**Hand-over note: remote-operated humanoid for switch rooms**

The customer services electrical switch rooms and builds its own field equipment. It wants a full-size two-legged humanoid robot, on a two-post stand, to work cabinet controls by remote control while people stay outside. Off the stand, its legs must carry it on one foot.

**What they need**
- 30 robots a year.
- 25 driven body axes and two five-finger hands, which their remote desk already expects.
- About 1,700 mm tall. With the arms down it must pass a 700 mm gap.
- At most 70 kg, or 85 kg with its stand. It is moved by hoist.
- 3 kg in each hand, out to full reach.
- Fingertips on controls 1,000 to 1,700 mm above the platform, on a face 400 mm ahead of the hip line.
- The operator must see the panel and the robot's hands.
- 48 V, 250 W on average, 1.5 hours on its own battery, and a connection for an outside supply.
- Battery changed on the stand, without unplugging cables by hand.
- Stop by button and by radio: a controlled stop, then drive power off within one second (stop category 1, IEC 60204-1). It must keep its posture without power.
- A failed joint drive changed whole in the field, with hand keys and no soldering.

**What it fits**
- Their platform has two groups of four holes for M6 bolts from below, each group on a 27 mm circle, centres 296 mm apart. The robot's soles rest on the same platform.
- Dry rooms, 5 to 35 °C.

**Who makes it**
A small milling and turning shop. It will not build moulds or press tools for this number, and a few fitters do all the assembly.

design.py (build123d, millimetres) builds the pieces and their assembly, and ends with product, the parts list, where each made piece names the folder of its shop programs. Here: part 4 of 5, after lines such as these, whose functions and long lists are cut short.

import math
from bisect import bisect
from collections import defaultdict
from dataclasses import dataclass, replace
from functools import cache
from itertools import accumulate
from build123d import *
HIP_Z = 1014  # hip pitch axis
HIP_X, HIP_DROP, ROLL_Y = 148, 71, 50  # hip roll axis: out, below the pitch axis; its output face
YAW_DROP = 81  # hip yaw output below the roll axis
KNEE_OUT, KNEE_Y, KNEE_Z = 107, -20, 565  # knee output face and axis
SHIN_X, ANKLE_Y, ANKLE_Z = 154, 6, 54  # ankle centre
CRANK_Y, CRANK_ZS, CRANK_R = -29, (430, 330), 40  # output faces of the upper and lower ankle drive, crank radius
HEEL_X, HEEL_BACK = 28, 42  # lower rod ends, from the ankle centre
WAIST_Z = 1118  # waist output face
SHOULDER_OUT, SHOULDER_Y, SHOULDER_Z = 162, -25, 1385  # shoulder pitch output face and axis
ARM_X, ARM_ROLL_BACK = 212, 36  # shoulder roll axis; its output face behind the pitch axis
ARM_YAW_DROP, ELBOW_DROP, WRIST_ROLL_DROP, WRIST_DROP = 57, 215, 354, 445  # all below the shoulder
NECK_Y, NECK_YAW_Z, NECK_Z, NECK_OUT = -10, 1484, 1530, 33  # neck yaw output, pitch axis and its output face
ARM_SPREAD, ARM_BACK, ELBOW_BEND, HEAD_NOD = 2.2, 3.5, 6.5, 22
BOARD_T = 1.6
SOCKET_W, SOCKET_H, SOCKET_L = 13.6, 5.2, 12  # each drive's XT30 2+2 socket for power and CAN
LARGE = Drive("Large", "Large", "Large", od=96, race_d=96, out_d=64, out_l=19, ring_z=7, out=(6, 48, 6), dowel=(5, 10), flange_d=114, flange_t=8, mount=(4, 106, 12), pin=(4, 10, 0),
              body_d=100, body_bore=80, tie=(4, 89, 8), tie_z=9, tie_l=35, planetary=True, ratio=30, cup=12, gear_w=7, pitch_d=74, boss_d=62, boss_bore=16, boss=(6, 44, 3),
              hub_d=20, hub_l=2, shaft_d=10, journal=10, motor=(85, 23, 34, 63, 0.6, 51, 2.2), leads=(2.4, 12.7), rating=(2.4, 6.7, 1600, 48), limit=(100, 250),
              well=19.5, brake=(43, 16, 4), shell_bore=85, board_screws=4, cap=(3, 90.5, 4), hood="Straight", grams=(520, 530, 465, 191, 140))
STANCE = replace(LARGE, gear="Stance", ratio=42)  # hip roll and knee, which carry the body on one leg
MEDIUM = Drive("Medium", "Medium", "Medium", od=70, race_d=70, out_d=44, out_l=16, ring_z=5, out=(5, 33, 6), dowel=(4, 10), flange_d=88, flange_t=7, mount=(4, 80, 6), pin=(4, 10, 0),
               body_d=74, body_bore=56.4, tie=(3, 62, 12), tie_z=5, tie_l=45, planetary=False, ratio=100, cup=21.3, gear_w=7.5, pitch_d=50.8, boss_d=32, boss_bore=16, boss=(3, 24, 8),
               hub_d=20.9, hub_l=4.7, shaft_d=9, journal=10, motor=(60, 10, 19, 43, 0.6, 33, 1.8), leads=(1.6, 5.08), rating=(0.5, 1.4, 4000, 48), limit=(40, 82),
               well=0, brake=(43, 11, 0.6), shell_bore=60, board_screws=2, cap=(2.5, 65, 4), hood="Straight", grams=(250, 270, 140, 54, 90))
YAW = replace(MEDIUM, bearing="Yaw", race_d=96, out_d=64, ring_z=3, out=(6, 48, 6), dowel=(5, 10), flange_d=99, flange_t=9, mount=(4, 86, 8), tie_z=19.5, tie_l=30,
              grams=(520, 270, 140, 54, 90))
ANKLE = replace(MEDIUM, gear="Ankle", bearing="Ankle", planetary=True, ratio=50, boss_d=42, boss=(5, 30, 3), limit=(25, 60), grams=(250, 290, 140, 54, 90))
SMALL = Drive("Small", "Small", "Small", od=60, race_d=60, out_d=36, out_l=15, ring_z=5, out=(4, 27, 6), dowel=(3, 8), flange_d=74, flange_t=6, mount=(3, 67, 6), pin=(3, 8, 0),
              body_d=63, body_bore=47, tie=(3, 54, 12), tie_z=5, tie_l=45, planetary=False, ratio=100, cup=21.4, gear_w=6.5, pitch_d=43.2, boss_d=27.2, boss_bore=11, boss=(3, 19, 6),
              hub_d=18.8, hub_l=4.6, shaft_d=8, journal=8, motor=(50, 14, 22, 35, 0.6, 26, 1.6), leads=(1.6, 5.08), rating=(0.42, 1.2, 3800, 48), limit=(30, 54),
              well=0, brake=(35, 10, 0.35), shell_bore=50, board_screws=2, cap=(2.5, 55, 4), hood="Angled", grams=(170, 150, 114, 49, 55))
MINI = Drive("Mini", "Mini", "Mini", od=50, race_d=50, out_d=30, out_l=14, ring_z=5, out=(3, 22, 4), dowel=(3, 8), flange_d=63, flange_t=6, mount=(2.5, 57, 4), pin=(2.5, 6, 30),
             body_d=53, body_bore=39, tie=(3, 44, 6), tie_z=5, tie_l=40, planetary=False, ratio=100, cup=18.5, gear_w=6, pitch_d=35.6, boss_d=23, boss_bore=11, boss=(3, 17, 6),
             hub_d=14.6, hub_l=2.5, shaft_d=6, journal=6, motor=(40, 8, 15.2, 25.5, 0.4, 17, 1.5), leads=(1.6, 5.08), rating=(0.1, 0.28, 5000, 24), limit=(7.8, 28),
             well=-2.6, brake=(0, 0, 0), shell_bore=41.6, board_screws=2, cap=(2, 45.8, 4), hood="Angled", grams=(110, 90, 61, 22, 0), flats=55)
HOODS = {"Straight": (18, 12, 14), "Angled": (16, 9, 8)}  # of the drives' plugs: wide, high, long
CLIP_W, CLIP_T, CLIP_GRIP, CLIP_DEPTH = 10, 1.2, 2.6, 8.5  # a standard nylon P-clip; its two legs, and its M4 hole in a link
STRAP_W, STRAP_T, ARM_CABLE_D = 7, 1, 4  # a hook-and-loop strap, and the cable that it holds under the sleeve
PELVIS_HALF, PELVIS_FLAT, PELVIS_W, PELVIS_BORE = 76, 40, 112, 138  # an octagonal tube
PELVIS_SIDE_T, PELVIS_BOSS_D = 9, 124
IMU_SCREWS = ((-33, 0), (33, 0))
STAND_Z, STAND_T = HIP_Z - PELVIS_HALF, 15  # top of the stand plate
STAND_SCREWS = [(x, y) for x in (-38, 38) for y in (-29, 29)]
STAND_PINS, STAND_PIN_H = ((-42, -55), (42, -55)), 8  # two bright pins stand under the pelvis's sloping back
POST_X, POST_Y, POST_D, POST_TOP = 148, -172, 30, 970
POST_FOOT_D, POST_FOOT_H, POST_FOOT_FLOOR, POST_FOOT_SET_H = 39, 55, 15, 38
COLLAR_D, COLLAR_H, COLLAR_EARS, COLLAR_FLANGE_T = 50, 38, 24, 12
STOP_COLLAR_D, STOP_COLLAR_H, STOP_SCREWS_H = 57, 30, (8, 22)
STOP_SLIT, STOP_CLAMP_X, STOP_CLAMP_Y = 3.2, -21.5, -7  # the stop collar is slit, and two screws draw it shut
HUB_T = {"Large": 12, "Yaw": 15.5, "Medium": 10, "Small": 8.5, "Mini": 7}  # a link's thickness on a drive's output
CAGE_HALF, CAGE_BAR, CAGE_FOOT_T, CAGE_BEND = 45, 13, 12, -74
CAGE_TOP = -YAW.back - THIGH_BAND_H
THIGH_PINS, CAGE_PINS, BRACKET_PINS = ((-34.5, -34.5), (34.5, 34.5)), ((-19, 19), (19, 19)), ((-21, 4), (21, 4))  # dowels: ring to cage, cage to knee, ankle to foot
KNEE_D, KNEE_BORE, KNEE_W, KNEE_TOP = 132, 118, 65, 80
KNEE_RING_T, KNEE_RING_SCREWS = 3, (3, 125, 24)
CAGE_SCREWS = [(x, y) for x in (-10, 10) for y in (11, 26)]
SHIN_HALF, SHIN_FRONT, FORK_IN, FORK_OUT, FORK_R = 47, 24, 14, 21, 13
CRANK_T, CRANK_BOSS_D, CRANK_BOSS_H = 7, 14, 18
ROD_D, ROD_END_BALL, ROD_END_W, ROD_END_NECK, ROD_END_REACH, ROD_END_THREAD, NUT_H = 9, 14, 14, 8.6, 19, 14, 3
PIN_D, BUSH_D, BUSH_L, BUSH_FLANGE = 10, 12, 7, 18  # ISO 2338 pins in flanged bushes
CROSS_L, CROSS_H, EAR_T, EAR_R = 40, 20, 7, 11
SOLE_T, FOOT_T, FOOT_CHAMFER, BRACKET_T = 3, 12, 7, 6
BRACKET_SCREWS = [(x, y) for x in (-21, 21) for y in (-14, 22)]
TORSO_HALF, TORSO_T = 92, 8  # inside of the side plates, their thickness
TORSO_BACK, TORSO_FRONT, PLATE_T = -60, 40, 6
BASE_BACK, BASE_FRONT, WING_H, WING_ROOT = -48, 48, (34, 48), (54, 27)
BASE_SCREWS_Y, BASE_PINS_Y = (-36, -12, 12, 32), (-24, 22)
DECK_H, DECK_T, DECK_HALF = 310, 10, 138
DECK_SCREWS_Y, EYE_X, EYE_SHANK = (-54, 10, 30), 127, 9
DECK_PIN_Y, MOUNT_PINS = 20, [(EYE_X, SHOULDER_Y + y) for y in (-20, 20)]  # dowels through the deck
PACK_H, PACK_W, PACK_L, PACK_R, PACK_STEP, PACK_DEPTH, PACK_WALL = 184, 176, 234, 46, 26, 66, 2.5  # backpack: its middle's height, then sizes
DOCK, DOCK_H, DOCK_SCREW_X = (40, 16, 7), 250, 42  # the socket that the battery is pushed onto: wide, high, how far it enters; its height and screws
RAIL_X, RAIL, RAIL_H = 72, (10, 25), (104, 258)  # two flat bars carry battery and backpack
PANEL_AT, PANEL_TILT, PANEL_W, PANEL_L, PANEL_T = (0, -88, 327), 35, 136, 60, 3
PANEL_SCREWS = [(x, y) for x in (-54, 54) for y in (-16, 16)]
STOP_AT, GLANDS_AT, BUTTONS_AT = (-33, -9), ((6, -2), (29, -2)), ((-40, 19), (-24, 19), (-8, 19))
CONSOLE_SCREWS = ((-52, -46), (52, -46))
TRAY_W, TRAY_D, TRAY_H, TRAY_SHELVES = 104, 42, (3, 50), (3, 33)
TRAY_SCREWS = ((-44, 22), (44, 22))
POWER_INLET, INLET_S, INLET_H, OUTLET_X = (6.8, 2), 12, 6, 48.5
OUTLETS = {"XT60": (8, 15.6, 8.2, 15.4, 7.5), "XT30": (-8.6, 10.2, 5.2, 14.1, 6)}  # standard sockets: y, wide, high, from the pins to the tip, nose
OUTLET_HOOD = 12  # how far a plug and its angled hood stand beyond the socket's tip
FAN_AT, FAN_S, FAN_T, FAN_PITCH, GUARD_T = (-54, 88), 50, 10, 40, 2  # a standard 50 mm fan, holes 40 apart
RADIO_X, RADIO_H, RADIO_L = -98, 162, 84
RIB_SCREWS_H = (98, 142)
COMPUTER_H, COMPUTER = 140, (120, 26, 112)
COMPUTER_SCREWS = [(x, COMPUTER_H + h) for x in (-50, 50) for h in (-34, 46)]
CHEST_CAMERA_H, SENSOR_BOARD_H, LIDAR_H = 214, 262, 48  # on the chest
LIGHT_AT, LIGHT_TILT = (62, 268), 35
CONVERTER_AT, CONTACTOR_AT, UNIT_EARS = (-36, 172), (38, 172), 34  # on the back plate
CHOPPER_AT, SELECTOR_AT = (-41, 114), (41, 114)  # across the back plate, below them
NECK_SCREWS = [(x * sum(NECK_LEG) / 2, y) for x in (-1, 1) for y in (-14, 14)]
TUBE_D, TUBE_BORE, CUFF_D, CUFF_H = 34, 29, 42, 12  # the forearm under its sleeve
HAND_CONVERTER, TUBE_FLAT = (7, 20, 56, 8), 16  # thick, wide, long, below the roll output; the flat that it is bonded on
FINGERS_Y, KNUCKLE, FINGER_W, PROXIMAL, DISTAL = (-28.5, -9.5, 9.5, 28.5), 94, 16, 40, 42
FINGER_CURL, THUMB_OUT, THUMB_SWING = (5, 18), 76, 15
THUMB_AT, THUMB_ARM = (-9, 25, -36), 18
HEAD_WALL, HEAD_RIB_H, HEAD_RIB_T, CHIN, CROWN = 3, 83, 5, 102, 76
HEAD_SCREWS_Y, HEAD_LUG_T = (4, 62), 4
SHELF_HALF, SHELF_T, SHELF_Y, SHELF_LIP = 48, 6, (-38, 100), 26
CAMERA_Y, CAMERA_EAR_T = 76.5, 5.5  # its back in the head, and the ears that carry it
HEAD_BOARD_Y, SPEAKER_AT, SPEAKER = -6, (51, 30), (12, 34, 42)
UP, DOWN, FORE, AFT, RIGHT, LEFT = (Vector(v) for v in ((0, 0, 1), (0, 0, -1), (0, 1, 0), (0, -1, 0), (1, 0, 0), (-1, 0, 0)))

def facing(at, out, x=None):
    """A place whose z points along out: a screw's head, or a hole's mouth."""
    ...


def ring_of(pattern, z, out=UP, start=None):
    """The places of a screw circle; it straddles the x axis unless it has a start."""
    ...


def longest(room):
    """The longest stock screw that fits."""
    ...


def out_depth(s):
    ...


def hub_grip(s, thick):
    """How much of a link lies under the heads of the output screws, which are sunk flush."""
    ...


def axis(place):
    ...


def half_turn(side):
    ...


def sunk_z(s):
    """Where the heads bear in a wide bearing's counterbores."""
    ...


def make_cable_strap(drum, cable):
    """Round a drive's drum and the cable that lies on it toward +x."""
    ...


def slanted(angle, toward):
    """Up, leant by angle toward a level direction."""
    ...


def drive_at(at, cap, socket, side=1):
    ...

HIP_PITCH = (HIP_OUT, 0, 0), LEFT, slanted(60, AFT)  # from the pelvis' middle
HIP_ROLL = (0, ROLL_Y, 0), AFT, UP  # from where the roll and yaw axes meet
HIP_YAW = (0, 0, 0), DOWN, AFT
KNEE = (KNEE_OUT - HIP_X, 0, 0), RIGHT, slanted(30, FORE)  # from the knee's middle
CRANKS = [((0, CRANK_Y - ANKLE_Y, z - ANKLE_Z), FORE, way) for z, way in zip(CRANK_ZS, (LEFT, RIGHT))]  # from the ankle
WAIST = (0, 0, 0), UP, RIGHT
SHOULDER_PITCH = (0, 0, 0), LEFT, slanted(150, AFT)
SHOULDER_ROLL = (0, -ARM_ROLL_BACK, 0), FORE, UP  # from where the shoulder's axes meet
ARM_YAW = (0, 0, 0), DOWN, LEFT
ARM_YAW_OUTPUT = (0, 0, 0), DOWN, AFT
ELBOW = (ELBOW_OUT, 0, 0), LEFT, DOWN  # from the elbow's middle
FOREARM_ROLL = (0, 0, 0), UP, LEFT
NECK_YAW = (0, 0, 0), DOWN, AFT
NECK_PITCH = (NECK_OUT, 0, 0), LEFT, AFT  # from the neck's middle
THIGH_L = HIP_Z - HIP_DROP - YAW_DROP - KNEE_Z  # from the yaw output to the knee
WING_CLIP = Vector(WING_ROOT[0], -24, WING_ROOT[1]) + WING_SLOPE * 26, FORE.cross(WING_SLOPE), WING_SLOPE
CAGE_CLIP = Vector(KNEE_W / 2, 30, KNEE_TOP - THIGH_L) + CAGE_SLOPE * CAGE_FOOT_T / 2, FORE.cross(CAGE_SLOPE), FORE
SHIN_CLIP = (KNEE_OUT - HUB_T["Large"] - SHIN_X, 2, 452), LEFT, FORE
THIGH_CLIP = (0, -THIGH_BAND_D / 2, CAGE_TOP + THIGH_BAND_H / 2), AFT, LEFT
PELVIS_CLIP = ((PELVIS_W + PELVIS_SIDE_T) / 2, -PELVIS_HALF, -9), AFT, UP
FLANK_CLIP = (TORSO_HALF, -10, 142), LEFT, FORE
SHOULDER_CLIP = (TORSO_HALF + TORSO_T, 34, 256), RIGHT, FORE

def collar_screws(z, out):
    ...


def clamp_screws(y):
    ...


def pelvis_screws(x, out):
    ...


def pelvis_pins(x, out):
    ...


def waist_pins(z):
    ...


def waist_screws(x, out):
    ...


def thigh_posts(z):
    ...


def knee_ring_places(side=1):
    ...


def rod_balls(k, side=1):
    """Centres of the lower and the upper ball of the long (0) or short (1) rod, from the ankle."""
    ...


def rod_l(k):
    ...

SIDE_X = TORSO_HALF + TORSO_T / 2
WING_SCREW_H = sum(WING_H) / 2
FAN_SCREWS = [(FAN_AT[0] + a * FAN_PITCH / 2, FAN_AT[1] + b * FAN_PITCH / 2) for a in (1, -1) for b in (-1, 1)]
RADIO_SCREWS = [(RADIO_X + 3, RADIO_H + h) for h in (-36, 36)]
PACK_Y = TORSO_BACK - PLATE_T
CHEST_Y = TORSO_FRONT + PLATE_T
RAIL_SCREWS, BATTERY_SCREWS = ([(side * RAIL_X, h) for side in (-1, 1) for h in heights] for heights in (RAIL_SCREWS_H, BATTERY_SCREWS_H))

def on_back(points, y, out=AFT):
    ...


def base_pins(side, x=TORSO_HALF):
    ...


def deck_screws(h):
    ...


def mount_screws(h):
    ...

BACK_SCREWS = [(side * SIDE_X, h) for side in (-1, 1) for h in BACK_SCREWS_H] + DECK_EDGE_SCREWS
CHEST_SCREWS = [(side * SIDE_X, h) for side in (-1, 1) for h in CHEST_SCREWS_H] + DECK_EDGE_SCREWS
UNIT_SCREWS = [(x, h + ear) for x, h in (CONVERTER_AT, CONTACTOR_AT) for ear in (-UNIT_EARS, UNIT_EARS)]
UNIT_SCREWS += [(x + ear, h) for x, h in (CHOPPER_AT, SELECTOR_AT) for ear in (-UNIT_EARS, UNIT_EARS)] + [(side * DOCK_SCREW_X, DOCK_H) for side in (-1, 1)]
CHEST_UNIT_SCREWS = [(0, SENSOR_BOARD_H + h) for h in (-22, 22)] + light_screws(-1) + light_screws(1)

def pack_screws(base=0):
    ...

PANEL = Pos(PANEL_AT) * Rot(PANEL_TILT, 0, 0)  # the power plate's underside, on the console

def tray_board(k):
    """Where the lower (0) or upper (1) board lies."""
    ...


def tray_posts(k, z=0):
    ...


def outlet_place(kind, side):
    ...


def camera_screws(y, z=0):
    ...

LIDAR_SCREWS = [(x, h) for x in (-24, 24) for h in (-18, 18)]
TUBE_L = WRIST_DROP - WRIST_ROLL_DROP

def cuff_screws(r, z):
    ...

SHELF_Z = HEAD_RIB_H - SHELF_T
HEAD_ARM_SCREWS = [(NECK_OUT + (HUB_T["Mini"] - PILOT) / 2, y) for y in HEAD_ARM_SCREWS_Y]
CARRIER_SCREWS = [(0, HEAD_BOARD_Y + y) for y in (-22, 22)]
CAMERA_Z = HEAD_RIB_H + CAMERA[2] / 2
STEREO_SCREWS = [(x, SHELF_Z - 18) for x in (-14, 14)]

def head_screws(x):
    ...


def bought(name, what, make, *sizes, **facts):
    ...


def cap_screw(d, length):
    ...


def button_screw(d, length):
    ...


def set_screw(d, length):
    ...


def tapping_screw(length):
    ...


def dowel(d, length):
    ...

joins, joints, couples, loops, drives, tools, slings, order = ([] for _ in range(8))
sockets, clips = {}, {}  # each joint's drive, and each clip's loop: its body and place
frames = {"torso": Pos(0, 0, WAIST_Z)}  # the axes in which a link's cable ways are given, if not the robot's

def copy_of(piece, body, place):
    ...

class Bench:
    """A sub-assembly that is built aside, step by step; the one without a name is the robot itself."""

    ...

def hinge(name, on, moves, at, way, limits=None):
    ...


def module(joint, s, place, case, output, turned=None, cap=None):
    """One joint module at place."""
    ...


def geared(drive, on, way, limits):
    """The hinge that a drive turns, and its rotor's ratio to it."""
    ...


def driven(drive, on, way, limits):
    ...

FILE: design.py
def mount(bench, drive, travel=40, aside=None):
    """A drive goes into its link, cap last, after a move from aside if the link is in its way, and is screwed from the front."""
    s, z = drive.size, axis(drive.place)
    bench.take(drive, **({"path": [z * travel, aside]} if aside else {"way": z, "travel": travel}))
    bench.fasten(cap_screw(s.mount[0], 2 * s.flange_t), drive.case, ring_of(s.mount, s.front, DOWN), drive.place)


def plug_in(bench, *names):
    """The loom's plugs go into the drives of these joints."""
    for drive in (sockets[name] for name in names):
        bench.put(f"{drive.size.hood} drive plug", drive.case, drive.mouth, drive.mouth.x_axis.direction, 7, drive.socket, "press")


def tie_place(drive):
    return drive.place * Pos(0, 0, drive.size.shield_z - 4)


def tie_cable(bench, drive):
    """A strap holds the arm's cable on a drive's drum, ahead of its plug."""
    s = drive.size
    piece = bought(f"Cable strap {s.od}", f"hook-and-loop strap {STRAP_W} x 250, black", make_cable_strap, s.od, ARM_CABLE_D, material="PA6", finish="black plastic", flexible=True)
    strap, = bench.step([copy_of(piece, drive.case, tie_place(drive))], in_place="tied")
    joins.append([strap, drive.drum, "tie"])


def pin(bench, d, length, body, seats, holder):
    """Dowels are pressed half way into their holder, through the seats' mouths."""
    for seat in seats:
        bench.put(dowel(d, length), body, seat * Pos(0, 0, -length / 2), axis(seat), length, holder, "press")


def screw_output(bench, drive, thick=None, sunk=True):
    s = drive.size
    thick = thick or HUB_T[s.bearing]
    grip = hub_grip(s, thick) if sunk else thick
    bench.fasten(cap_screw(s.out[0], longest(grip + out_depth(s) - 0.5)), drive.output, ring_of(s.out, -grip, DOWN), drive.out)


def named(side):
    return ("right", "Right") if side > 0 else ("left", "Left")


def build_foot(side, ankle):
    n, _ = named(side)
    foot, body, under = Bench(f"{n} foot"), f"{n} foot", ankle * Pos(0, 0, SOLE_T - ANKLE_Z)
    plate = foot.put("Foot plate", body, under)
    foot.put("Sole", body, under * Pos(0, 0, -SOLE_T), DOWN, 5, plate, "glue")
    pin(foot, 5, 12, body, [under * Pos(x, y, FOOT_T) for x, y in BRACKET_PINS], plate)
    bracket = foot.put("Ankle bracket", body, ankle, UP, 10)
    foot.fasten(cap_screw(5, 16), body, [Pos(x, y, FOOT_T + BRACKET_T) for x, y in BRACKET_SCREWS], under)
    for way in (FORE, AFT):
        bush, = foot.step([copy_of("Ankle bush", body, ankle * facing(way * (CROSS_L / 2 + 1.1), -way))], path=[-way * 8, UP * 30])
        joins.append([bush, bracket, "press"])
    cross = foot.put("Ankle cross", f"{n} ankle cross", ankle, UP, 30)
    for way in (FORE, AFT):
        foot.put(dowel(PIN_D, 22), f"{n} ankle cross", ankle * facing(way * 6, way), way, 50, cross, "press")
    foot.put("Heel shaft", body, ankle * facing((0, -HEEL_BACK, 0), RIGHT), RIGHT, 35, bracket, "press")
    return foot, cross


def build_rod(side, k, ankle, crank):
    """A pushrod between its two rod ends: the lower ball's bore lies across the foot, the upper one's along it."""
    n, _ = named(side)
    body = f"{n} {('long', 'short')[k]} rod"
    rod, (low, high) = Bench(body), (ankle.position + ball for ball in rod_balls(k, side))
    up, outward = (high - low).normalized(), RIGHT * side * CRANKS[k][2].X
    start = (low + high) / 2 - up * rod_l(k) / 2
    rod.put(("Long pushrod", "Short pushrod")[k], body, facing(start, up))
    seats = []
    for ball, way, face, bore, holder in ((low, -up, start, outward, f"{n} foot"), (high, up, start + up * rod_l(k), AFT, crank)):
        rod.put("Lock nut", body, facing(face, way), way, 5)
        rod.step([copy_of("Rod end", body, facing(ball, way, bore - way * bore.dot(way))), copy_of("Rod end ball", holder, facing(ball, bore))], way, 20)
        seats.append((holder, facing(ball + bore * ROD_END_W / 2, bore)))
    joints.append({"name": body, "type": "ball", "on": crank, "moves": body, "at": high, "axis": FORE, "range": {"tilt": [-29, 29], "lean": [-29, 29], "turn": [-85, 85]}})
    loops.append({"between": [body, f"{n} foot"], "at": low, "axis": up, "type": "ball"})
    return rod, seats


def build_shin(side):
    n, name = named(side)
    shin, body, ankle = Bench(f"{n} shin"), f"{n} shin", Pos(side * SHIN_X, ANKLE_Y, ANKLE_Z)
    frame = shin.put(f"{name} shin", body, ankle)
    shin.clip(f"{n} shin", 6, body, ankle * drive_at(*SHIN_CLIP, side))
    for way in (RIGHT, LEFT):
        bush, = shin.step([copy_of("Ankle bush", body, ankle * facing(way * FORK_IN, -way))], path=[-way * 8, DOWN * 30])
        joins.append([bush, frame, "press"])
    cranks = [module(f"{n} {level} crank", ANKLE, ankle * drive_at(*at, side), body, f"{n} {level} crank") for level, at in zip(("upper", "lower"), CRANKS)]
    for drive in cranks:
        mount(shin, drive, 60)
        shin.put("Crank", drive.output, drive.out, AFT, 12)
        screw_output(shin, drive, CRANK_T, sunk=False)
        geared(drive, body, FORE, [-80, 80])
        plug_in(shin, drive.joint)
    foot, cross = build_foot(side, ankle)
    shin.take(foot, DOWN, 40)
    shin.put(dowel(PIN_D, 40), f"{n} ankle cross", ankle * facing(LEFT * 20, RIGHT), RIGHT * side, 45, cross, "press")
    for k, drive in enumerate(cranks):
        rod, seats = build_rod(side, k, ankle, drive.output)
        shin.take(rod, AFT, 30)
        for holder, seat in seats:
            shin.fasten(cap_screw(6, 25), holder, [seat])
    hinge(f"{n} ankle pitch", body, f"{n} ankle cross", ankle.position, RIGHT, [-45, 40])
    hinge(f"{n} ankle roll", f"{n} ankle cross", f"{n} foot", ankle.position, FORE, [-25, 25])
    # The motors turn the two cranks; each ankle axis is listed with one of them, and with the torque of both at the middle of its range
    for joint, other, arm, drive in (("pitch", "roll", HEEL_BACK, cranks[0]), ("roll", "pitch", HEEL_X, cranks[1])):
        gain = arm / CRANK_R  # both drives push on each axis, through their cranks and the heel shaft
        drives.append({"joint": f"{n} ankle {joint}", "with": f"{n} ankle {other}", "by": drive.motor, "rated": int(2 * gain * ANKLE.rated),
                       "peak": int(2 * gain * ANKLE.peak), "speed": int(ANKLE.speed / gain), "brake": True})
    return shin


def build_leg(side):
    """All below the hip roll output."""
    n, name = named(side)
    leg, thigh, hip = Bench(f"{n} leg"), f"{n} thigh", Pos(side * HIP_X, 0, HIP_Z - HIP_DROP)
    yaw_at, knee_at = hip * Pos(0, 0, -YAW_DROP), Pos(side * HIP_X, KNEE_Y, KNEE_Z)
    yaw = module(f"{n} hip yaw", YAW, yaw_at * drive_at(*HIP_YAW), thigh, f"{n} hip yaw link")
    knee = module(f"{n} knee", STANCE, knee_at * drive_at(*KNEE, side), thigh, f"{n} shin", cap="Knee cap")
    driven(yaw, yaw.output, UP * side, [-40, 40])
    driven(knee, thigh, LEFT, [0, 135])
    housing = leg.put(f"{name} knee housing", thigh, knee_at)
    mount(leg, knee, 70)
    leg.put("Knee ring", thigh, knee_at * knee_ring_places(side), RIGHT * side, 25)
    leg.fasten(button_screw(3, 8), thigh, ring_of(KNEE_RING_SCREWS, KNEE_RING_T), knee_at * knee_ring_places(side))
    pin(leg, 6, 16, thigh, [yaw_at * Pos(x, y, KNEE_TOP - THIGH_L) for x, y in CAGE_PINS], housing)
    cage = leg.put("Thigh cage", thigh, yaw_at, UP, 10)
    pin(leg, 3, 8, thigh, [yaw_at * Pos(x, y, CAGE_TOP) for x, y in THIGH_PINS], cage)
    leg.fasten(cap_screw(6, 25), thigh, [Pos(x, y, KNEE_TOP - THIGH_L + CAGE_FOOT_T) for x, y in CAGE_SCREWS], yaw_at)
    for face, way, d in (("outer", side, 8), ("inner", -side, 6)):
        leg.clip(f"{n} {face} thigh", d, thigh, yaw_at * drive_at(*CAGE_CLIP, way))
    leg.put("Thigh ring", thigh, yaw_at, UP, 10)
    leg.fasten(cap_screw(5, 20), thigh, thigh_posts(-YAW.back - 5.5), yaw_at)
    leg.clip(f"{n} thigh ring", 8, thigh, yaw_at * drive_at(*THIGH_CLIP, side))
    leg.take(yaw, UP, 90)
    leg.fasten(cap_screw(YAW.mount[0], 25), thigh, ring_of(YAW.mount, sunk_z(YAW), DOWN), yaw.place)
    plug_in(leg, yaw.joint, knee.joint)
    leg.put("Hip yaw bracket", yaw.output, hip, UP, 10)
    screw_output(leg, yaw)
    leg.take(build_shin(side), LEFT * side, 15)
    screw_output(leg, knee)
    return leg


def build_pelvis():
    pelvis, middle, rolls = Bench("pelvis"), Pos(0, 0, HIP_Z), {}
    frame = pelvis.put("Pelvis frame", "pelvis", middle)
    pin(pelvis, 6, 16, "pelvis", [middle * seat for seat in waist_pins(PELVIS_HALF)], frame)
    for side in (-1, 1):
        n, name = named(side)
        flank, link = Bench(f"{n} pelvis side"), f"{n} hip link"
        pitch = module(f"{n} hip pitch", LARGE, middle * drive_at(*HIP_PITCH, side), "pelvis", link)
        rolls[side] = module(f"{n} hip roll", STANCE, Pos(side * HIP_X, 0, HIP_Z - HIP_DROP) * drive_at(*HIP_ROLL), link, f"{n} hip yaw link")
        driven(pitch, "pelvis", RIGHT, [-90, 90])
        driven(rolls[side], link, AFT * side, [-20, 40])
        flank.put("Pelvis side", "pelvis", middle * half_turn(side))
        mount(flank, pitch)
        pin(pelvis, 4, 12, "pelvis", [middle * seat for seat in pelvis_pins(side * PELVIS_W / 2, RIGHT * side)], frame)
        pelvis.take(flank, RIGHT * side, 60)
        pelvis.fasten(cap_screw(4, 16), "pelvis", pelvis_screws(side * (PELVIS_W / 2 + PELVIS_SIDE_T), RIGHT * side), middle)
        pelvis.clip(f"{n} pelvis", 12, "pelvis", middle * drive_at(*PELVIS_CLIP, side))
        pelvis.put(f"{name} hip bracket", link, middle, RIGHT * side, 10)
        screw_output(pelvis, pitch)
        mount(pelvis, rolls[side], 25)
        plug_in(pelvis, pitch.joint, rolls[side].joint)
    return pelvis, rolls


def build_stand(robot):
    for side in (-1, 1):
        post, under = Bench(f"{named(side)[0]} post"), Pos(side * POST_X, POST_Y, STAND_Z - STAND_T)
        floor, collar = Pos(side * POST_X, POST_Y, 0), under * Pos(0, 0, -COLLAR_H - STOP_COLLAR_H)
        post.put("Post foot", "pelvis", floor)
        bar = post.put("Post", "pelvis", floor * Pos(0, 0, POST_FOOT_FLOOR), UP, 45)
        post.fasten(cap_screw(8, 20), "pelvis", [facing((0, 0, 9), DOWN)], floor)
        post.fasten(set_screw(5, 5), "pelvis", [facing((-POST_D / 2 - 5, 0, POST_FOOT_SET_H), LEFT)], floor)
        post.put("Stop collar", "pelvis", collar, UP, 120, bar, "clamp")
        post.fasten(cap_screw(4, 16), "pelvis", clamp_screws(STOP_CLAMP_Y), collar)
        post.fasten(set_screw(6, 12), "pelvis", [facing((0, -POST_D / 2 - 12, h), AFT) for h in STOP_SCREWS_H], collar)
        post.put("Post flange", "pelvis", under, UP, 90)
        post.fasten(set_screw(8, 10), "pelvis", [facing((0, -POST_D / 2 - 10, -25), AFT)], under)
        robot.take(post, UP, 10)
    plate = robot.put("Stand plate", "pelvis", Pos(0, 0, STAND_Z), UP, 50)
    for x, y in STAND_PINS:
        robot.put(dowel(PIN_D, 22), "pelvis", Pos(x, y, STAND_Z + STAND_PIN_H - 22), UP, 20, plate, "press")
    robot.fasten(cap_screw(6, 25), "pelvis", collar_screws(STAND_Z - STAND_T - COLLAR_FLANGE_T, DOWN))


def build_hand(side, wrist, body):
    n, name = named(side)
    palm, across = copy_of(f"{name} palm", body, wrist), half_turn(side)
    parts = [palm]

    def finger(title, on, holder, knuckle, reach, follow, torque):
        root_at = knuckle * Rot(0, FINGER_CURL[0], 0)
        tip_at = root_at * Pos(0, 0, -PROXIMAL) * Rot(0, FINGER_CURL[1], 0)
        root, tip = copy_of("Finger root", title, root_at), copy_of("Finger tip", f"{title} tip", tip_at)
        hinge(title, on, title, root_at.position, root_at.y_axis.direction, [-FINGER_CURL[0], reach - FINGER_CURL[0]])
        hinge(f"{title} tip", title, f"{title} tip", tip_at.position, tip_at.y_axis.direction, [-FINGER_CURL[0] * follow, (reach - FINGER_CURL[0]) * follow])
        # A link moves the tip, and the palm's self-locking lead screw is the drive and its brake; both lie undrawn in the bought hand
        couples.append({"follows": f"{title} tip", "drive": title, "ratio": follow, "between": [tip, root], "unit": True})
        drives.append({"joint": title, "by": [holder, root], "rated": torque, "peak": 2 * torque, "speed": 200, "brake": True})
        parts.extend([root, tip])

    for digit, y in zip(("little finger", "ring finger", "middle finger", "index finger"), FINGERS_Y):
        finger(f"{n} {digit}", body, palm, wrist * Pos(0, y, -KNUCKLE) * across, 80, 0.8, 0.5)
    swing = wrist * Pos(side * THUMB_AT[0], *THUMB_AT[1:]) * Rot(0, 0, 90 + side * THUMB_SWING)
    base = copy_of("Thumb base", f"{n} thumb base", swing)
    hinge(f"{n} thumb swing", body, f"{n} thumb base", swing.position, axis(swing) * side, [-THUMB_SWING, 70 - THUMB_SWING])
    drives.append({"joint": f"{n} thumb swing", "by": [palm, base], "rated": 0.6, "peak": 1.2, "speed": 100, "brake": True})
    finger(f"{n} thumb", f"{n} thumb base", base, swing * Pos(THUMB_ARM + 1, 0, 0) * Rot(0, -THUMB_OUT, 0), 35, 0.8, 0.6)
    tools.append({"on": palm, "at": (wrist * Pos(-side * 30, 0, -KNUCKLE)).position, "payload_kg": 3})
    return parts + [base]


def build_arm(side, shoulder):
    """All below the shoulder roll output."""
    n, name = named(side)
    arm, top, upper, fore, hand = Bench(f"{n} arm"), Bench(f"{n} upper arm"), f"{n} upper arm", f"{n} forearm", f"{n} hand"
    yaw_at, straight = shoulder * Pos(0, 0, -ARM_YAW_DROP), shoulder * Pos(0, 0, -ELBOW_DROP)
    elbow_at = straight * Rot(ELBOW_BEND, 0, 0)
    roll_at, wrist = (elbow_at * Pos(0, 0, ELBOW_DROP - drop) for drop in (WRIST_ROLL_DROP, WRIST_DROP))
    up, down, out = axis(shoulder), -axis(wrist), shoulder.x_axis.direction * side
    yaw = module(f"{n} arm yaw", SMALL, yaw_at * drive_at(*ARM_YAW, side), upper, f"{n} arm yaw link", turned=yaw_at * drive_at(*ARM_YAW_OUTPUT))
    elbow = module(f"{n} elbow", SMALL, elbow_at * drive_at(*ELBOW, side), fore, upper, turned=straight * drive_at(*ELBOW, side))
    roll = module(f"{n} forearm roll", MINI, roll_at * drive_at(*FOREARM_ROLL, side), fore, hand)
    driven(yaw, yaw.output, up * side, [-90, 90])
    driven(elbow, upper, out * side, [-ELBOW_BEND, 130 - ELBOW_BEND])
    driven(roll, fore, down * -side, [-90, 90])
    arm.put("Forearm link", fore, elbow_at * half_turn(side))
    mount(arm, roll, 20)
    tube = arm.put("Forearm tube", hand, roll.out, down, 10)
    screw_output(arm, roll, sunk=False)
    thick, _, long, below = HAND_CONVERTER
    arm.put("Hand converter", hand, roll.out * Pos(-TUBE_FLAT - thick / 2, 0, -below - long), out, 25, tube, "glue")
    arm.step(build_hand(side, wrist, hand), down, 15)
    arm.fasten(button_screw(3, 12), hand, cuff_screws(CUFF_D / 2, CUFF_H / 2), wrist)
    mount(arm, elbow, 20)
    top.put("Upper arm", upper, yaw_at * half_turn(side))
    mount(top, yaw, 17, -out * 80)
    arm.take(top, out, 10)
    screw_output(arm, elbow)
    arm.put("Arm bracket", yaw.output, shoulder, up, 10)
    screw_output(arm, yaw)
    plug_in(arm, yaw.joint, elbow.joint, roll.joint)
    tie_cable(arm, yaw)
    tie_cable(arm, roll)
    panels = {}
    for part, body in (("upper", upper), ("lower", fore)):
        for half in ("outside", "inside"):
            panels[part, half], = arm.step([copy_of(f"{name} {part} sleeve {half}", body, shoulder)], in_place="wound")
            slings.append([panels[part, half], upper, fore])
        joins.append([panels[part, "outside"], panels[part, "inside"], "sew"])
    joins.extend([panels["upper", half], panels["lower", half], "sew"] for half in ("outside", "inside"))
    frames.update({upper: shoulder, fore: elbow_at, hand: wrist})
    return arm


def build_head(torso, yaw):
    neck, level = "neck", Pos(0, NECK_Y, NECK_Z)
    head, at = Bench("head"), level * Rot(-HEAD_NOD, 0, 0)
    pitch = module("neck pitch", MINI, level * drive_at(*NECK_PITCH), neck, "head", turned=at * drive_at(*NECK_PITCH))
    driven(pitch, neck, RIGHT, [HEAD_NOD - 30, HEAD_NOD + 30])
    torso.put("Neck bracket", neck, Pos(0, NECK_Y, NECK_YAW_Z), UP, 10)
    screw_output(torso, yaw)
    mount(torso, pitch, 20)
    plug_in(torso, yaw.joint, pitch.joint)
    up, ahead, frames["head"] = axis(at), at.y_axis.direction, at
    head.put("Head arm", "head", at)
    head.put("Camera carrier", "head", at, up, 10)
    head.fasten(cap_screw(3, 8), "head", [Pos(x, y, HEAD_RIB_H - 3.5) for x, y in HEAD_ARM_SCREWS], at)
    head.put("Depth camera", "head", at * Pos(0, CAMERA_Y, CAMERA_Z), ahead, 10)
    head.fasten(cap_screw(3, 8), "head", camera_screws(CAMERA_Y - CAMERA_EAR_T, CAMERA_Z), at)
    head.put("Sensor board", "head", at * Pos(0, HEAD_BOARD_Y, HEAD_RIB_H), up, 10)
    head.fasten(cap_screw(3, 10), "head", [facing((x, y, SHELF_Z), DOWN) for x, y in CARRIER_SCREWS], at)
    head.put("Stereo camera", "head", at * Pos(0, SHELF_Y[1], STEREO_SCREWS[0][1]), ahead, 10)
    head.fasten(cap_screw(3, 8), "head", on_back(STEREO_SCREWS, SHELF_Y[1] + 2, FORE), at)
    torso.take(head, RIGHT, 10)
    screw_output(torso, pitch)
    shell = Bench("head shell")
    egg = shell.put("Head shell", "head", at)
    for side in (-1, 1):
        for h in (HEAD_RIB_H - SPEAKER[2] / 2, HEAD_RIB_H + HEAD_RIB_T + SPEAKER[2] / 2):
            speaker = copy_of("Speaker", "head", at * facing((side * SPEAKER_AT[0], SPEAKER_AT[1], h), RIGHT * side, FORE))
            shell.step([speaker], path=[LEFT * side * 40, ahead * 130])
            joins.append([speaker, egg, "glue"])
    torso.take(shell, ahead, 170)
    torso.fasten(cap_screw(3, 10), "head", head_screws(SHELF_HALF + HEAD_LUG_T), at)


def on_chest(x, h, y=CHEST_Y, along=LEFT):
    """A unit's place on a face that looks forward: its z points ahead, its y up."""
    return facing((x, y, h), FORE, along)


def build_back(at):
    back = Bench("back")
    back.put("Back plate", "torso", at)
    for piece, (x, h) in (("Converter", CONVERTER_AT), ("Contactor", CONTACTOR_AT)):
        back.put(piece, "torso", at * on_chest(x, h, TORSO_BACK), FORE, 10)
    for piece, (x, h) in (("Chopper", CHOPPER_AT), ("Selector", SELECTOR_AT)):
        back.put(piece, "torso", at * on_chest(x, h, TORSO_BACK, UP), FORE, 10)
    back.put("Battery socket", "torso", at * Pos(0, TORSO_BACK, DOCK_H), FORE, 20)
    back.fasten(cap_screw(4, 10), "torso", on_back(UNIT_SCREWS, TORSO_BACK + 4, FORE), at)
    for side in (-1, 1):
        back.put("Battery rail", "torso", at * Pos(side * RAIL_X, PACK_Y - RAIL[1] / 2, 0), AFT, 10)
    back.fasten(cap_screw(4, 12), "torso", on_back(RAIL_SCREWS, TORSO_BACK, FORE), at)
    cage = Bench("radio")
    holder = cage.put("Radio cage", "torso", at * Pos(RADIO_X, PACK_Y, RADIO_H))
    cage.put("Radio", "torso", at * Pos(RADIO_X - 0.5, PACK_Y - 16, RADIO_H - 28), RIGHT, 20, holder, "glue")
    back.take(cage, AFT, 10)
    back.fasten(cap_screw(3, 10), "torso", on_back(RADIO_SCREWS, PACK_Y - 4), at)
    return back


def fit_backpack(robot):
    """Last of all, from behind: the battery slides between its rails onto its socket, and is changed with the robot whole."""
    at, pack = Pos(0, 0, WAIST_Z), Bench("backpack")
    middle = at * Pos(0, PACK_Y, PACK_H)
    robot.put("Battery", "torso", middle, AFT, 30)
    robot.fasten(cap_screw(4, 10), "torso", on_back(BATTERY_SCREWS, PACK_Y - RAIL[1] - 4), at)
    shell = pack.put("Backpack", "torso", middle)
    pack.put("Backpack lid", "torso", middle, AFT, 10, shell, "glue")
    robot.take(pack, AFT, 65)
    robot.fasten(button_screw(3, 8), "torso", pack_screws(), at * Pos(0, PACK_Y, 0))


def build_chest(at):
    chest = Bench("chest")
    chest.put("Chest plate", "torso", at)
    chest.put("Computer", "torso", at * on_chest(0, COMPUTER_H), FORE, 10)
    chest.fasten(cap_screw(4, 12), "torso", on_back(COMPUTER_SCREWS, TORSO_FRONT), at)
    chest.put("Depth camera", "torso", at * Pos(0, CHEST_Y, CHEST_CAMERA_H), FORE, 10)
    chest.put("Sensor board", "torso", at * on_chest(0, SENSOR_BOARD_H), FORE, 10)
    for side in (-1, 1):
        chest.put("Light bar", "torso", at * on_chest(side * LIGHT_AT[0], LIGHT_AT[1], along=slanted(90 - LIGHT_TILT, RIGHT * side)), FORE, 10)
    chest.fasten(cap_screw(3, 10), "torso", on_back(CHEST_UNIT_SCREWS, TORSO_FRONT), at)
    chest.fasten(cap_screw(3, 8), "torso", camera_screws(TORSO_FRONT, CHEST_CAMERA_H), at)
    return chest


def build_console(at):
    console, plate, panel = Bench("console"), Bench("power plate"), at * PANEL
    up = axis(panel)
    plate.put("Power plate", "torso", panel)
    for piece, d, spots in (("Stop button", 16, [STOP_AT]), ("Supply plug", 16, GLANDS_AT), ("Push button", 8, BUTTONS_AT)):
        for x, y in spots:
            plate.put(piece, "torso", panel * Pos(x, y, PANEL_T), up, 25)
            plate.put(f"Panel nut M{d}", "torso", panel * Pos(x, y, -3) * Rot(0, 0, 30), -up, 22)
    console.put("Console", "torso", at)
    console.take(plate, up, 25)
    console.fasten(tapping_screw(9.5), "torso", [Pos(x, y, PANEL_T) for x, y in PANEL_SCREWS], panel)
    return console


def fill_tray(torso, at):
    """The power board with its sockets, the loom's plugs, and the gateway over them."""
    power, outlets = Bench("power board"), {}
    board = power.put("Power board", "torso", at * tray_board(0))
    for side in (-1, 1):
        power.put("Inlet terminal", "torso", at * tray_board(0) * Pos(side * POWER_INLET[0], POWER_INLET[1], BOARD_T), UP, 5, board, "solder")
        for kind in OUTLETS:
            outlets[kind, side] = power.put(f"{kind} socket", "torso", at * outlet_place(kind, side), UP, 5, board, "solder")
    torso.take(power, path=[UP * 2, AFT * 42])
    torso.fasten(tapping_screw(9.5), "torso", tray_posts(0, BOARD_T), at * tray_board(0))
    for (kind, side), socket in outlets.items():
        torso.put(f"{kind} plug", "torso", at * outlet_place(kind, side), RIGHT * side, 12, socket, "press")
    torso.step([copy_of("Gateway", "torso", at * tray_board(1))], path=[UP * 2, AFT * 42])
    torso.fasten(tapping_screw(6.5), "torso", tray_posts(1, BOARD_T), at * tray_board(1))


def build_torso():
    torso, deck, at, top = Bench("torso"), Bench("deck"), Pos(0, 0, WAIST_Z), DECK_H + DECK_T
    waist = module("waist", MEDIUM, at * drive_at(*WAIST), "torso", "pelvis")
    driven(waist, "pelvis", UP, [-60, 60])
    base = torso.put("Torso base", "torso", at)
    for side in (-1, 1):
        torso.clip(f"{named(side)[0]} wing", 8, "torso", at * drive_at(*WING_CLIP, side))
    mount(torso, waist)
    plug_in(torso, waist.joint)
    torso.put("Waist block", "pelvis", Pos(0, 0, HIP_Z), DOWN, 10)
    screw_output(torso, waist)
    torso.put("Inertial unit", "pelvis", Pos(0, 0, HIP_Z + PELVIS_HALF), DOWN, 10)
    torso.fasten(cap_screw(3, 10), "pelvis", [facing((x, y, HIP_Z + PELVIS_HALF - 4), DOWN) for x, y in IMU_SCREWS])
    for side in (-1, 1):
        pin(torso, 4, 12, "torso", [at * seat for seat in base_pins(side)], base)
        plate = torso.put("Torso side", "torso", at * Pos(side * SIDE_X - TORSO_T / 2, 0, 0), RIGHT * side, 10)
        pin(torso, 4, 12, "torso", [at * Pos(side * SIDE_X, DECK_PIN_Y, DECK_H)], plate)
        torso.fasten(cap_screw(4, 16), "torso", [facing((side * (TORSO_HALF + TORSO_T), y, WING_SCREW_H), RIGHT * side) for y in BASE_SCREWS_Y], at)
        torso.clip(f"{named(side)[0]} flank", 6, "torso", at * drive_at(*FLANK_CLIP, side))
        torso.clip(f"{named(side)[0]} shoulder", 8, "torso", at * drive_at(*SHOULDER_CLIP, side))

    neck, neck_at = Bench("neck base"), Pos(0, NECK_Y, NECK_YAW_Z)
    yaw = module("neck yaw", MINI, neck_at * drive_at(*NECK_YAW), "torso", "neck")
    driven(yaw, "torso", UP, [-70, 70])
    neck.put("Neck mount", "torso", neck_at)
    mount(neck, yaw, 50)
    lid = deck.put("Deck", "torso", at)
    deck.take(neck, UP, 40)
    deck.fasten(cap_screw(4, 16), "torso", [facing((x, NECK_Y + y, DECK_H), DOWN) for x, y in NECK_SCREWS], at)
    torso.take(deck, UP, 30)
    torso.fasten(cap_screw(4, 16), "torso", deck_screws(top), at)

    rolls = {}
    for side in (-1, 1):
        n, name = named(side)
        socket, link, pitch_at = Bench(f"{n} shoulder"), f"{n} shoulder link", Pos(side * SHOULDER_OUT, SHOULDER_Y, SHOULDER_Z)
        swung = pitch_at * Rot(-ARM_BACK, 0, 0)
        level = swung * Pos(side * (ARM_X - SHOULDER_OUT), 0, 0)
        spread = level * Rot(0, -side * ARM_SPREAD, 0)
        pitch = module(f"{n} shoulder pitch", SMALL, pitch_at * drive_at(*SHOULDER_PITCH, side), "torso", link, turned=swung * drive_at(*SHOULDER_PITCH, side))
        roll = module(f"{n} shoulder roll", SMALL, level * drive_at(*SHOULDER_ROLL), link, f"{n} arm yaw link", turned=spread * drive_at(*SHOULDER_ROLL))
        driven(pitch, "torso", RIGHT, [ARM_BACK - 50, ARM_BACK + 170])
        driven(roll, link, axis(roll.place) * -side, [-10 - ARM_SPREAD, 130 - ARM_SPREAD])
        socket.put("Shoulder mount", "torso", pitch_at * half_turn(side))
        mount(socket, pitch)
        torso.take(socket, RIGHT * side, 75)
        for x, y in MOUNT_PINS:
            torso.put(dowel(4, 16), "torso", at * Pos(side * x, y, top - 16), UP, 18, lid, "press")
        torso.fasten(cap_screw(5, 20), "torso", [seat for seat in mount_screws(top) if seat.position.X * side > 0], at)
        torso.put("Lifting eye", "torso", at * Pos(side * EYE_X, SHOULDER_Y, top), UP, 12)
        torso.put(f"{name} shoulder bracket", link, swung, RIGHT * side, 10)
        screw_output(torso, pitch)
        mount(torso, roll, 20)
        plug_in(torso, pitch.joint, roll.joint)
        rolls[side] = roll, spread
    build_head(torso, yaw)

    torso.put("Board tray", "torso", at, AFT, 10)
    torso.fasten(cap_screw(4, 12), "torso", on_back(TRAY_SCREWS, BASE_BACK - 4), at)
    fill_tray(torso, at)
    torso.take(build_back(at), AFT, 60)
    torso.fasten(cap_screw(4, 12), "torso", on_back(BACK_SCREWS, PACK_Y), at)
    torso.take(build_console(at), UP, 15)
    torso.fasten(cap_screw(4, 12), "torso", [Pos(x, y, top + 4) for x, y in CONSOLE_SCREWS], at)
    eye = Bench("lidar")
    eye.put("Lidar mount", "torso", at * Pos(0, BASE_FRONT, 0))
    eye.put("Lidar", "torso", at * on_chest(0, LIDAR_H, BASE_FRONT + 9), FORE, 35)
    eye.fasten(cap_screw(3, 10), "torso", on_back([(x, LIDAR_H + h) for x, h in LIDAR_SCREWS], BASE_FRONT + 3.5), at)
    torso.take(eye, FORE, 10)
    torso.fasten(cap_screw(4, 16), "torso", on_back(TRAY_SCREWS, BASE_FRONT + 9, FORE), at)
    torso.take(build_chest(at), FORE, 10)
    torso.fasten(cap_screw(4, 12), "torso", on_back(CHEST_SCREWS, CHEST_Y, FORE), at)

    flank = -TORSO_HALF - TORSO_T
    fan = at * facing((flank, *FAN_AT), LEFT, FORE)
    torso.step([copy_of("Fan frame", "torso", fan), copy_of("Fan rotor", "fan", fan)], LEFT, 10)
    hinge("fan", "torso", "fan", fan.position, LEFT)  # runs by its own motor whenever there is 12 V
    torso.put("Fan guard", "torso", fan * Pos(0, 0, FAN_T), LEFT, 10)
    heads = [facing((flank - FAN_T - GUARD_T, y, h), LEFT) for y, h in FAN_SCREWS]
    torso.fasten(button_screw(4, 20), "torso", heads[:2], at)
    torso.fasten(button_screw(4, 16), "torso", heads[2:], at)
    torso.step([copy_of("Fan nut", "torso", at * facing((flank, y, h), RIGHT, UP)) for y, h in FAN_SCREWS[2:]], RIGHT, 5)
    torso.put("Flank rib", "torso", at * Pos(flank, 0, 0), LEFT, 10)
    torso.fasten(button_screw(3, 12), "torso", [facing((flank - 5, 16, h), LEFT) for h in RIB_SCREWS_H], at)
    return torso, rolls


def build_robot():
    robot = Bench()
    build_stand(robot)
    pelvis, hip_rolls = build_pelvis()
    robot.take(pelvis, UP, 80)
    robot.fasten(cap_screw(6, 25), "pelvis", [facing((x, y, STAND_Z - STAND_T), DOWN) for x, y in STAND_SCREWS])
    for side, roll in hip_rolls.items():
        robot.take(build_leg(side), FORE, 120)
        screw_output(robot, roll)
    torso, shoulder_rolls = build_torso()
    robot.take(torso, UP, 40)
    for side in (-1, 1):
        robot.fasten(cap_screw(4, 16), "pelvis", waist_screws(side * (PELVIS_W / 2 + PELVIS_SIDE_T), RIGHT * side), Pos(0, 0, HIP_Z))
    for side, (roll, shoulder) in shoulder_rolls.items():
        robot.take(build_arm(side, shoulder), -axis(roll.place), 80)
        screw_output(robot, roll)
    fit_backpack(robot)

# ======== Cables ========
# Rails: 48 V, 90 A (130 A for 10 s) from the battery's socket or from the two supply plugs. The selector lets one of them through at a time,
#   fuses the outside supply and keeps its plugs dead on battery; the battery is charged off the robot. From there through the contactor to the
#   power board, whose blade fuses feed each leg (40 A, XT60), the right arm with the waist and the left arm with the neck (15 A each, XT30).
#   A fuse bears half as much again for seconds, which covers a leg's push-off; the controller keeps the sums below that.
#   The chopper hangs behind the contacts: it burns the braking energy above 57 V, and empties the bus once they are open.
#   Wires are PTFE: mains 10 mm2, a leg's trunk 6 as far as the knee, its tails and the ankle's lead 2.5, the others 1.5.
#   12 V, 12 A from the converter, which hangs on the contactor's fused tap, ahead of its contacts, and so stays on at a stop:
#   the contactor's coil, radio, fan, head board and computer, and from the computer gateway, lidar, chest board, light bars and inertial unit.
#   24 V, 2.5 A from the converter on each forearm: that hand.
# Each joint's driver board runs its motor, pulses its brake down to 24 V and reads its two encoder magnets and the stator's thermistor; the mini
#   motors, wound for 24 V, get half the bus at most. A sleeved trunk passes from plug to plug with power and CAN; short tails branch off it in each hood.
#   The gateway's six CAN pairs join the trunks in the power board's plugs, and each ends in the 120 ohm that its last board's jumper puts in.
#   A cable of several cores is drawn as one round lead
# Cameras and sensor boards hang on the computer's USB, the speakers on the head board.
# The first push button switches the battery on, the other two go to the gateway.
# The stop button and the radio's relay lie in series with the contactor's coil. The gateway reads that line, and ramps the joints down at once;
#   0.5 s later the contactor cuts the drives whatever they do, and the friction brakes close. These slip below the gearing's peak torque.

cables = []
GATEWAY_TOP = tray_board(1).position.Z + BOARD_T + 0.4
SLEEVED, RED, ORANGE, YELLOW = "#19191a fabric", "#d0302a plastic", "#ef7418 plastic", "#e8c020 plastic"


def via(body, *points, side=1):
    """Points of a cable's way on one link; the left side's are the right side's, mirrored."""
    return [(body, (frames.get(body, Location()) * Pos(side * x, y, z)).position) for x, y, z in points]


def plug(joint, lead=0, way=RIGHT):
    """Where a cable leaves the hood of a drive's plug, along way in the drive's axes, and the point where it has run straight for lead."""
    drive = sockets[joint]
    w, h, length = HOODS[drive.size.hood]
    face = Vector(length * (1 + way.X) / 2, w / 2 * way.Y, (SOCKET_H + h * way.Z) / 2)
    return [(drive.case, (drive.mouth * Pos(face + way * out)).position) for out in ((0, lead) if lead else (0,))]


def tied(joint):
    """Through the strap on a drive's drum, toward its plug."""
    drive = sockets[joint]
    return [(drive.case, (tie_place(drive) * Pos((drive.size.od + ARM_CABLE_D) / 2, 0, k * STRAP_W / 2)).position) for k in (-1, 1)]


def clipped(name, way, rise=0):
    """Into a clip and out of it, running toward way; rise parts two cables in one clip."""
    body, loop = clips[name]
    along = loop.y_axis.direction * math.copysign(CLIP_W / 2, loop.y_axis.direction.dot(way))
    return [(body, loop.position + UP * rise + along * k) for k in (-1, 1)]


def outlet(kind, side, out=7, across=0, up=0):
    """A point on the hood of a plug on the power board: across and up are 1 or -1 for a face, forward and upward."""
    _, wide, high, *_ = OUTLETS[kind]
    return via("torso", (outlet_place(kind, side) * Pos(out, side * across * wide / 2, high * (1 + up) / 2)).position)


def cable(d, *stops, finish=SLEEVED):
    stops = [stop for run in stops for stop in run]
    ways = [(b[1] - a[1]).normalized() for a, b in zip(stops, stops[1:])]
    cables.append({"d": d, "finish": finish, "through": [[body, point, (before + after).normalized()]
                                                          for (body, point), before, after in zip(stops, ways[:1] + ways, ways + ways[-1:])]})


def lay_leg_cables(side):
    n, _ = named(side)
    on = lambda body, *points: via(body if body in ("pelvis", "torso") else f"{n} {body}", *points, side=side)
    cable(8, outlet("XT60", side, OUTLET_HOOD), on("torso", (70, 8 * side - 68, 13), (75, -51, 17)), clipped(f"{n} wing", FORE), on("torso", (78, 20, 16), (80, 58, -2)),
          on("pelvis", (66, 88, 1092), (42, 97, 1070), (22, 80, 1056), (12, 44, 1054), (8, 10, 1069), (7.3, -22, 1065)), plug(f"{n} hip pitch", 8, FORE * side)[::-1])
    for lift in (0, 1):
        cable(6, plug(f"{n} hip pitch", 8), on("pelvis", (12 + 5 * lift, -76, 1040), (22 + 5 * lift, -87, 1010 + 4 * lift), (38 + 2 * lift, -86, 992 + 6 * lift)),
              clipped(f"{n} pelvis", RIGHT * side, 6 * lift - 3), on("pelvis", (96 - 4 * lift, -87, 998 + 5 * lift)),
              on("hip link", (116 - 5 * lift, -74, 1036 + 4 * lift), (138, -54, 1058 + 7 * lift), (154 + 4 * lift, -37, 1048 + 5 * lift), (150 + 3 * lift, -35.7, 1022)), plug(f"{n} hip roll"))
    cable(8, plug(f"{n} hip roll", 8, AFT * side), on("hip link", (184, -46, 992), (190, -56, 950)), on("thigh", (178, -62, 880)), clipped(f"{n} thigh ring", DOWN), on("thigh", (157, -60, 798), (150, -58, 776)),
          plug(f"{n} hip yaw"))
    for face, way, d in (("outer", 1, 8), ("inner", -1, 6)):
        down = on("thigh", (HIP_X + 2 * way, -58, 758), (HIP_X + 4 * way, -46, 736), (HIP_X + 14 * way, -12, 724), (HIP_X + 32 * way, 6, 702), (HIP_X + 42 * way, 17, 674))
        onward = plug(f"{n} knee", 12)[::-1] if way > 0 else [*on("thigh", (104, 14, 628), (88, -4, 606), (82, -26, 570)), *on("shin", (86, -12, 532)), *clipped(f"{n} shin", DOWN),
                                                              *on("shin", (88, 12, 478), (86, 50, 452)), *plug(f"{n} upper crank", 10)[::-1]]
        cable(d, plug(f"{n} hip yaw", 5), down, clipped(f"{n} {face} thigh", DOWN), onward)
    cable(6, plug(f"{n} upper crank", 8), on("shin", (96, 64, 408), (116, 64, 384), (154, 64, 380), (192, 64, 376), (212, 64, 352)), plug(f"{n} lower crank", 8)[::-1])


def lay_arm_cables(side):
    n, _ = named(side)
    on = lambda body, *points: via(body if body == "torso" else f"{n} {body}", *points, side=side)
    cable(6, outlet("XT30", side, OUTLET_HOOD), on("torso", (72, -72 - 7 * side, 15), (82, -66, 23), (80, -54, 30), (78, -53, 56), (85, -30, 96)), clipped(f"{n} flank", UP),
          on("torso", (82, -34, 180), (72, -50, 208)), plug(f"{n} shoulder pitch", 10)[::-1])
    cable(8, plug(f"{n} shoulder pitch", 6), on("torso", (70, -42, 210), (71, -22, 203), (76, 4, 210), (84, 20, 226), (97, 22, 238)), clipped(f"{n} shoulder", UP),
          on("torso", (112, 32, 280), (130, 38, 294)), on("shoulder link", (152, 26, 1424), (163, 0, 1432), (170, -22, 1438), (188, -27, 1441), (205, -10, 1441), (211, 14, 1438)),
          plug(f"{n} shoulder roll", 6)[::-1])
    d = ARM_CABLE_D
    cable(d, plug(f"{n} shoulder roll", 8, DOWN), on("shoulder link", (196, -12, 1430), (178, -40, 1432), (168, -64, 1418), (176, -76, 1388)),
          on("upper arm", (-38, -28, -30), (-40, -6, -52), (-40, 0, -70), (-35, 0, -100)), tied(f"{n} arm yaw"), plug(f"{n} arm yaw", way=DOWN))
    cable(d, plug(f"{n} arm yaw", 6, UP), on("upper arm", (-42, -16, -180)), on("forearm", (-44, -33, 10), (-48, -31, -17)), plug(f"{n} elbow", 8, FORE * side)[::-1])
    cable(d, plug(f"{n} elbow", 5, DOWN), on("forearm", (-33, 0, -43)), plug(f"{n} forearm roll", 6, UP)[::-1])
    cable(d, plug(f"{n} forearm roll", way=DOWN), tied(f"{n} forearm roll")[::-1], on("forearm", (-31, 0, -112), (-34.5, -2, -131), (-30, -10, -147)),
          on("hand", (-15, -23, 73), (2, -27, 63), (14, -21, 56), (TUBE_FLAT + 3.5, -HAND_CONVERTER[1] / 2, 54)))
    cable(d, on("hand", (TUBE_FLAT + 3.5, 0, TUBE_L - sum(HAND_CONVERTER[2:])), (20, 0, 22), (15, 0, 18), (7, 0, 17), (2, 0, CUFF_H - 1)), finish=RED)


def lay_torso_cables():
    on = lambda *points: via("torso", *points)
    for x, y in GLANDS_AT:
        head, tail = ((PANEL * Pos(x, y, z)).position for z in (PANEL_T + 8, PANEL_T - 14))
        cable(13, on(head, head + (-3, -14, 5), (x * 0.8 - 12, -134, 324), (x * 0.55 - 10, -152, 296)), finish=ORANGE)
        k = x > 10
        cable(6, on(tail, tail + (0, 6, -14), (x * 0.6 + 6, -62, 292), (x * 0.6 + 6, -34, 276), (2 + 7 * k, -18, 230), (2 + 7 * k, -16, 160), (14 + 8 * k, -22, 126 + 6 * k), (22 + 8 * k, -38, 122)),
              finish=SLEEVED if k else RED)
    # The outside supply's touch-proof plug lies undrawn in the end of this wrap
    cable(24, on((0, -152, 300), (16, -154, 256), (32, -154, 198), (47, -152, 128)))
    for k, finish in enumerate((RED, SLEEVED)):  # battery to selector, selector to contactor, contactor to power board and to chopper
        cable(6, on((7 * k - 6, TORSO_BACK + 10, DOCK_H), (7 * k - 6, -36, 242), (7 * k - 3, -32, 210), (7 * k - 3, -34, 150), (7 * k - 1, -40 - 7 * k, 124 - 2 * k), (14, -44 - 7 * k, 108 + 10 * k)), finish=finish)
        cable(6, on((24 + 8 * k, -47, 132), (26 + 8 * k, -47, 142), (30 + 8 * k, -47, 150.5 - 1.5 * k)), finish=finish)
        inlet = (tray_board(0) * Pos((1 - 2 * k) * POWER_INLET[0], POWER_INLET[1], BOARD_T + INLET_H)).position
        cable(6, on((44 + 6 * k, -26, 149.8 + 2.6 * k), (52 + 7 * k, -27, 130), (60 + 7 * k, -32, 96), (62 + 7 * k, -48, 68), (62 + 7 * k, -53, 46), (62 + 7 * k, -55, 33), (58 + 3 * k, -65, 23 + 3.5 * k),
                    (40, -67, 21 + 6 * k), (18 - 12 * k, -68, 21 + 6 * k), inlet), finish=finish)
        cable(3, on((20 - 2 * k, -55, 157.7 + 3 * k), (6, -56, 150 + 3 * k), (-6 - 4 * k, -56, 136), (-9 - k, -55, 124 + 3 * k), (-14, -55, 120 + 5 * k)), finish=finish)
    cable(4, on((17, -44, 182), (2, -46, 186), (-13, -46, 182)), finish=RED)
    cable(5, outlet("XT30", 1, up=1), on((58, -78, 22), (72, -70, 29), (75, -54, 34), (73, -52, 56), (72, -26, 76), (62, -6, 90)), plug("waist", 6)[::-1])
    cable(5, outlet("XT30", -1, up=1), on((-58, -61, 22), (-66, -54, 32), (-66, -53, 50), (-66, -44, 76), (-64, -30, 104), (-64, -30, 140), (-64, -32, 194), (-40, -36, 232), (-20, -42, 256), (-8, -54, 274)),
          plug("neck yaw", 6)[::-1])
    cable(5, plug("neck yaw", 6), on((-18, -48, 294), (-48, -32, 298), (-62, -16, 316), (-58, -22, 346)), via("neck", (-46, -46, 1490), (-40, -54, 1518)), plug("neck pitch", 6)[::-1])
    cable(5, on((-36, -38, 172), (-34, -10, 172), (-26, 24, 170), (-24, CHEST_Y, 170)))
    cable(4, on((-10, CHEST_Y, 130), (-20, 20, 120), (-50, -20, 96), (-56, -48, 62), (-56, -56, 44), (-52, -68, 44), (-42, -72, GATEWAY_TOP)))
    stop = (PANEL * Pos(*STOP_AT, PANEL_T - 22)).position
    cable(3, on(stop, stop + (6, 6, -10), (-18, -62, 292), (-10, -22, 260), (16, -4, 204), (30, -12, 172)), finish=YELLOW)
    cable(2, on((38, -12, 162), (42, -4, 140), (48, -20, 100), (54, -46, 62), (55, -57, 46), (47, -58, 44), (36, -58, GATEWAY_TOP)), finish=YELLOW)
    to_battery = (-52, -30, 296), (-26, -38, 264), (-14, TORSO_BACK + 10, DOCK_H)
    to_gateway = [((-59, k - 28, 280), (-60, k - 28, 120), (-58, k - 44, 66), (-54, k - 56, 45), (-46, k - 58, 43), (-36, k - 60, GATEWAY_TOP)) for k in (0, -3)]
    for (x, y), onward in zip(BUTTONS_AT, (to_battery, *to_gateway)):
        cable(2, on((PANEL * Pos(x, y, PANEL_T - 12)).position, (x * 0.3, -56, 325), (x * 0.3 - 22, -40, 324), (-54, -26, 318), *onward))
    for side in (-1, 1):
        for k, kind in enumerate(("XT60", "XT30", "XT30")):
            x, rear, (_, end), = side * (6 + 12 * k), BASE_BACK - TRAY_D, *outlet(kind, side, 2 + 2 * k, up=1)
            cable(2, on((x, rear + 2, GATEWAY_TOP + 3), (x, rear - 4, 39), (side * 42, rear - 4, 28 - 2 * k), (side * 55, rear - 2, 25 - 2 * k), (side * 55, end.Y - 3, 21)), [("torso", end)], finish=YELLOW)
    for k, finish, onward in ((0, RED, ((-44, -34, 96), (-42, -33, 132), (-42, -44, 145))), (3, YELLOW, ((-34, -34, 100), (-6, -26, 124), (18, -32, 142), (26, -38, 152.4)))):
        cable(3, on((RADIO_X + 6.5, -76 - k, 150 + 4 * k), (-86, -74 - k, 140), (-85, -72 - k, 114), (-81, -73 - k, 84), (-68, -75 - k, 54), (-57, -70 - k, 49 - k), (-55, -57, 50 - 2 * k / 3),
                    (-50 - k, -46, 70), *onward), finish=finish)
    cable(3, on((-13, -46, 162), (0, -44, 160), (10, -44, 163), (16.5, -44, 164)), finish=YELLOW)
    for y, finish in ((0, RED), (3, SLEEVED)):
        cable(2, on((-104, FAN_AT[0] + y, FAN_AT[1] + FAN_S / 2), (-100, y - 50, 124), (-80, y - 48, 140), (-59, y - 48, 156)), finish=finish)
    cable(3, on((10, CHEST_Y, 126), (20, 28, 108), (44, 36, 80), (44, 56, 64), (31, 66, 60)))
    cable(3, on((20, CHEST_Y, 186), (26, 26, 196), (48, 28, 220), (56, 44, 222), (54, 56, 217), (45, 58, 214)))
    cable(3, on((-10, CHEST_Y, 186), (-14, 26, 204), (-20, 30, 240), (-20, CHEST_Y + 6, 252)))
    for side in (-1, 1):
        cable(2, via("torso", (20, CHEST_Y + 14, 270), (28, CHEST_Y + 22, 262), (36, CHEST_Y + 9, 250), side=side), finish=RED)
    cable(3, on((-40, -80, GATEWAY_TOP), (-52, -80, 44), (-66, -88, 34), (-66, -92, 6)), via("pelvis", (-44, -86, 1090), (-32, -82, 1062), (-30, -60, 1054), (-30, -36, 1064), (-30, -16, 1076), (-28, -4, 1086)))
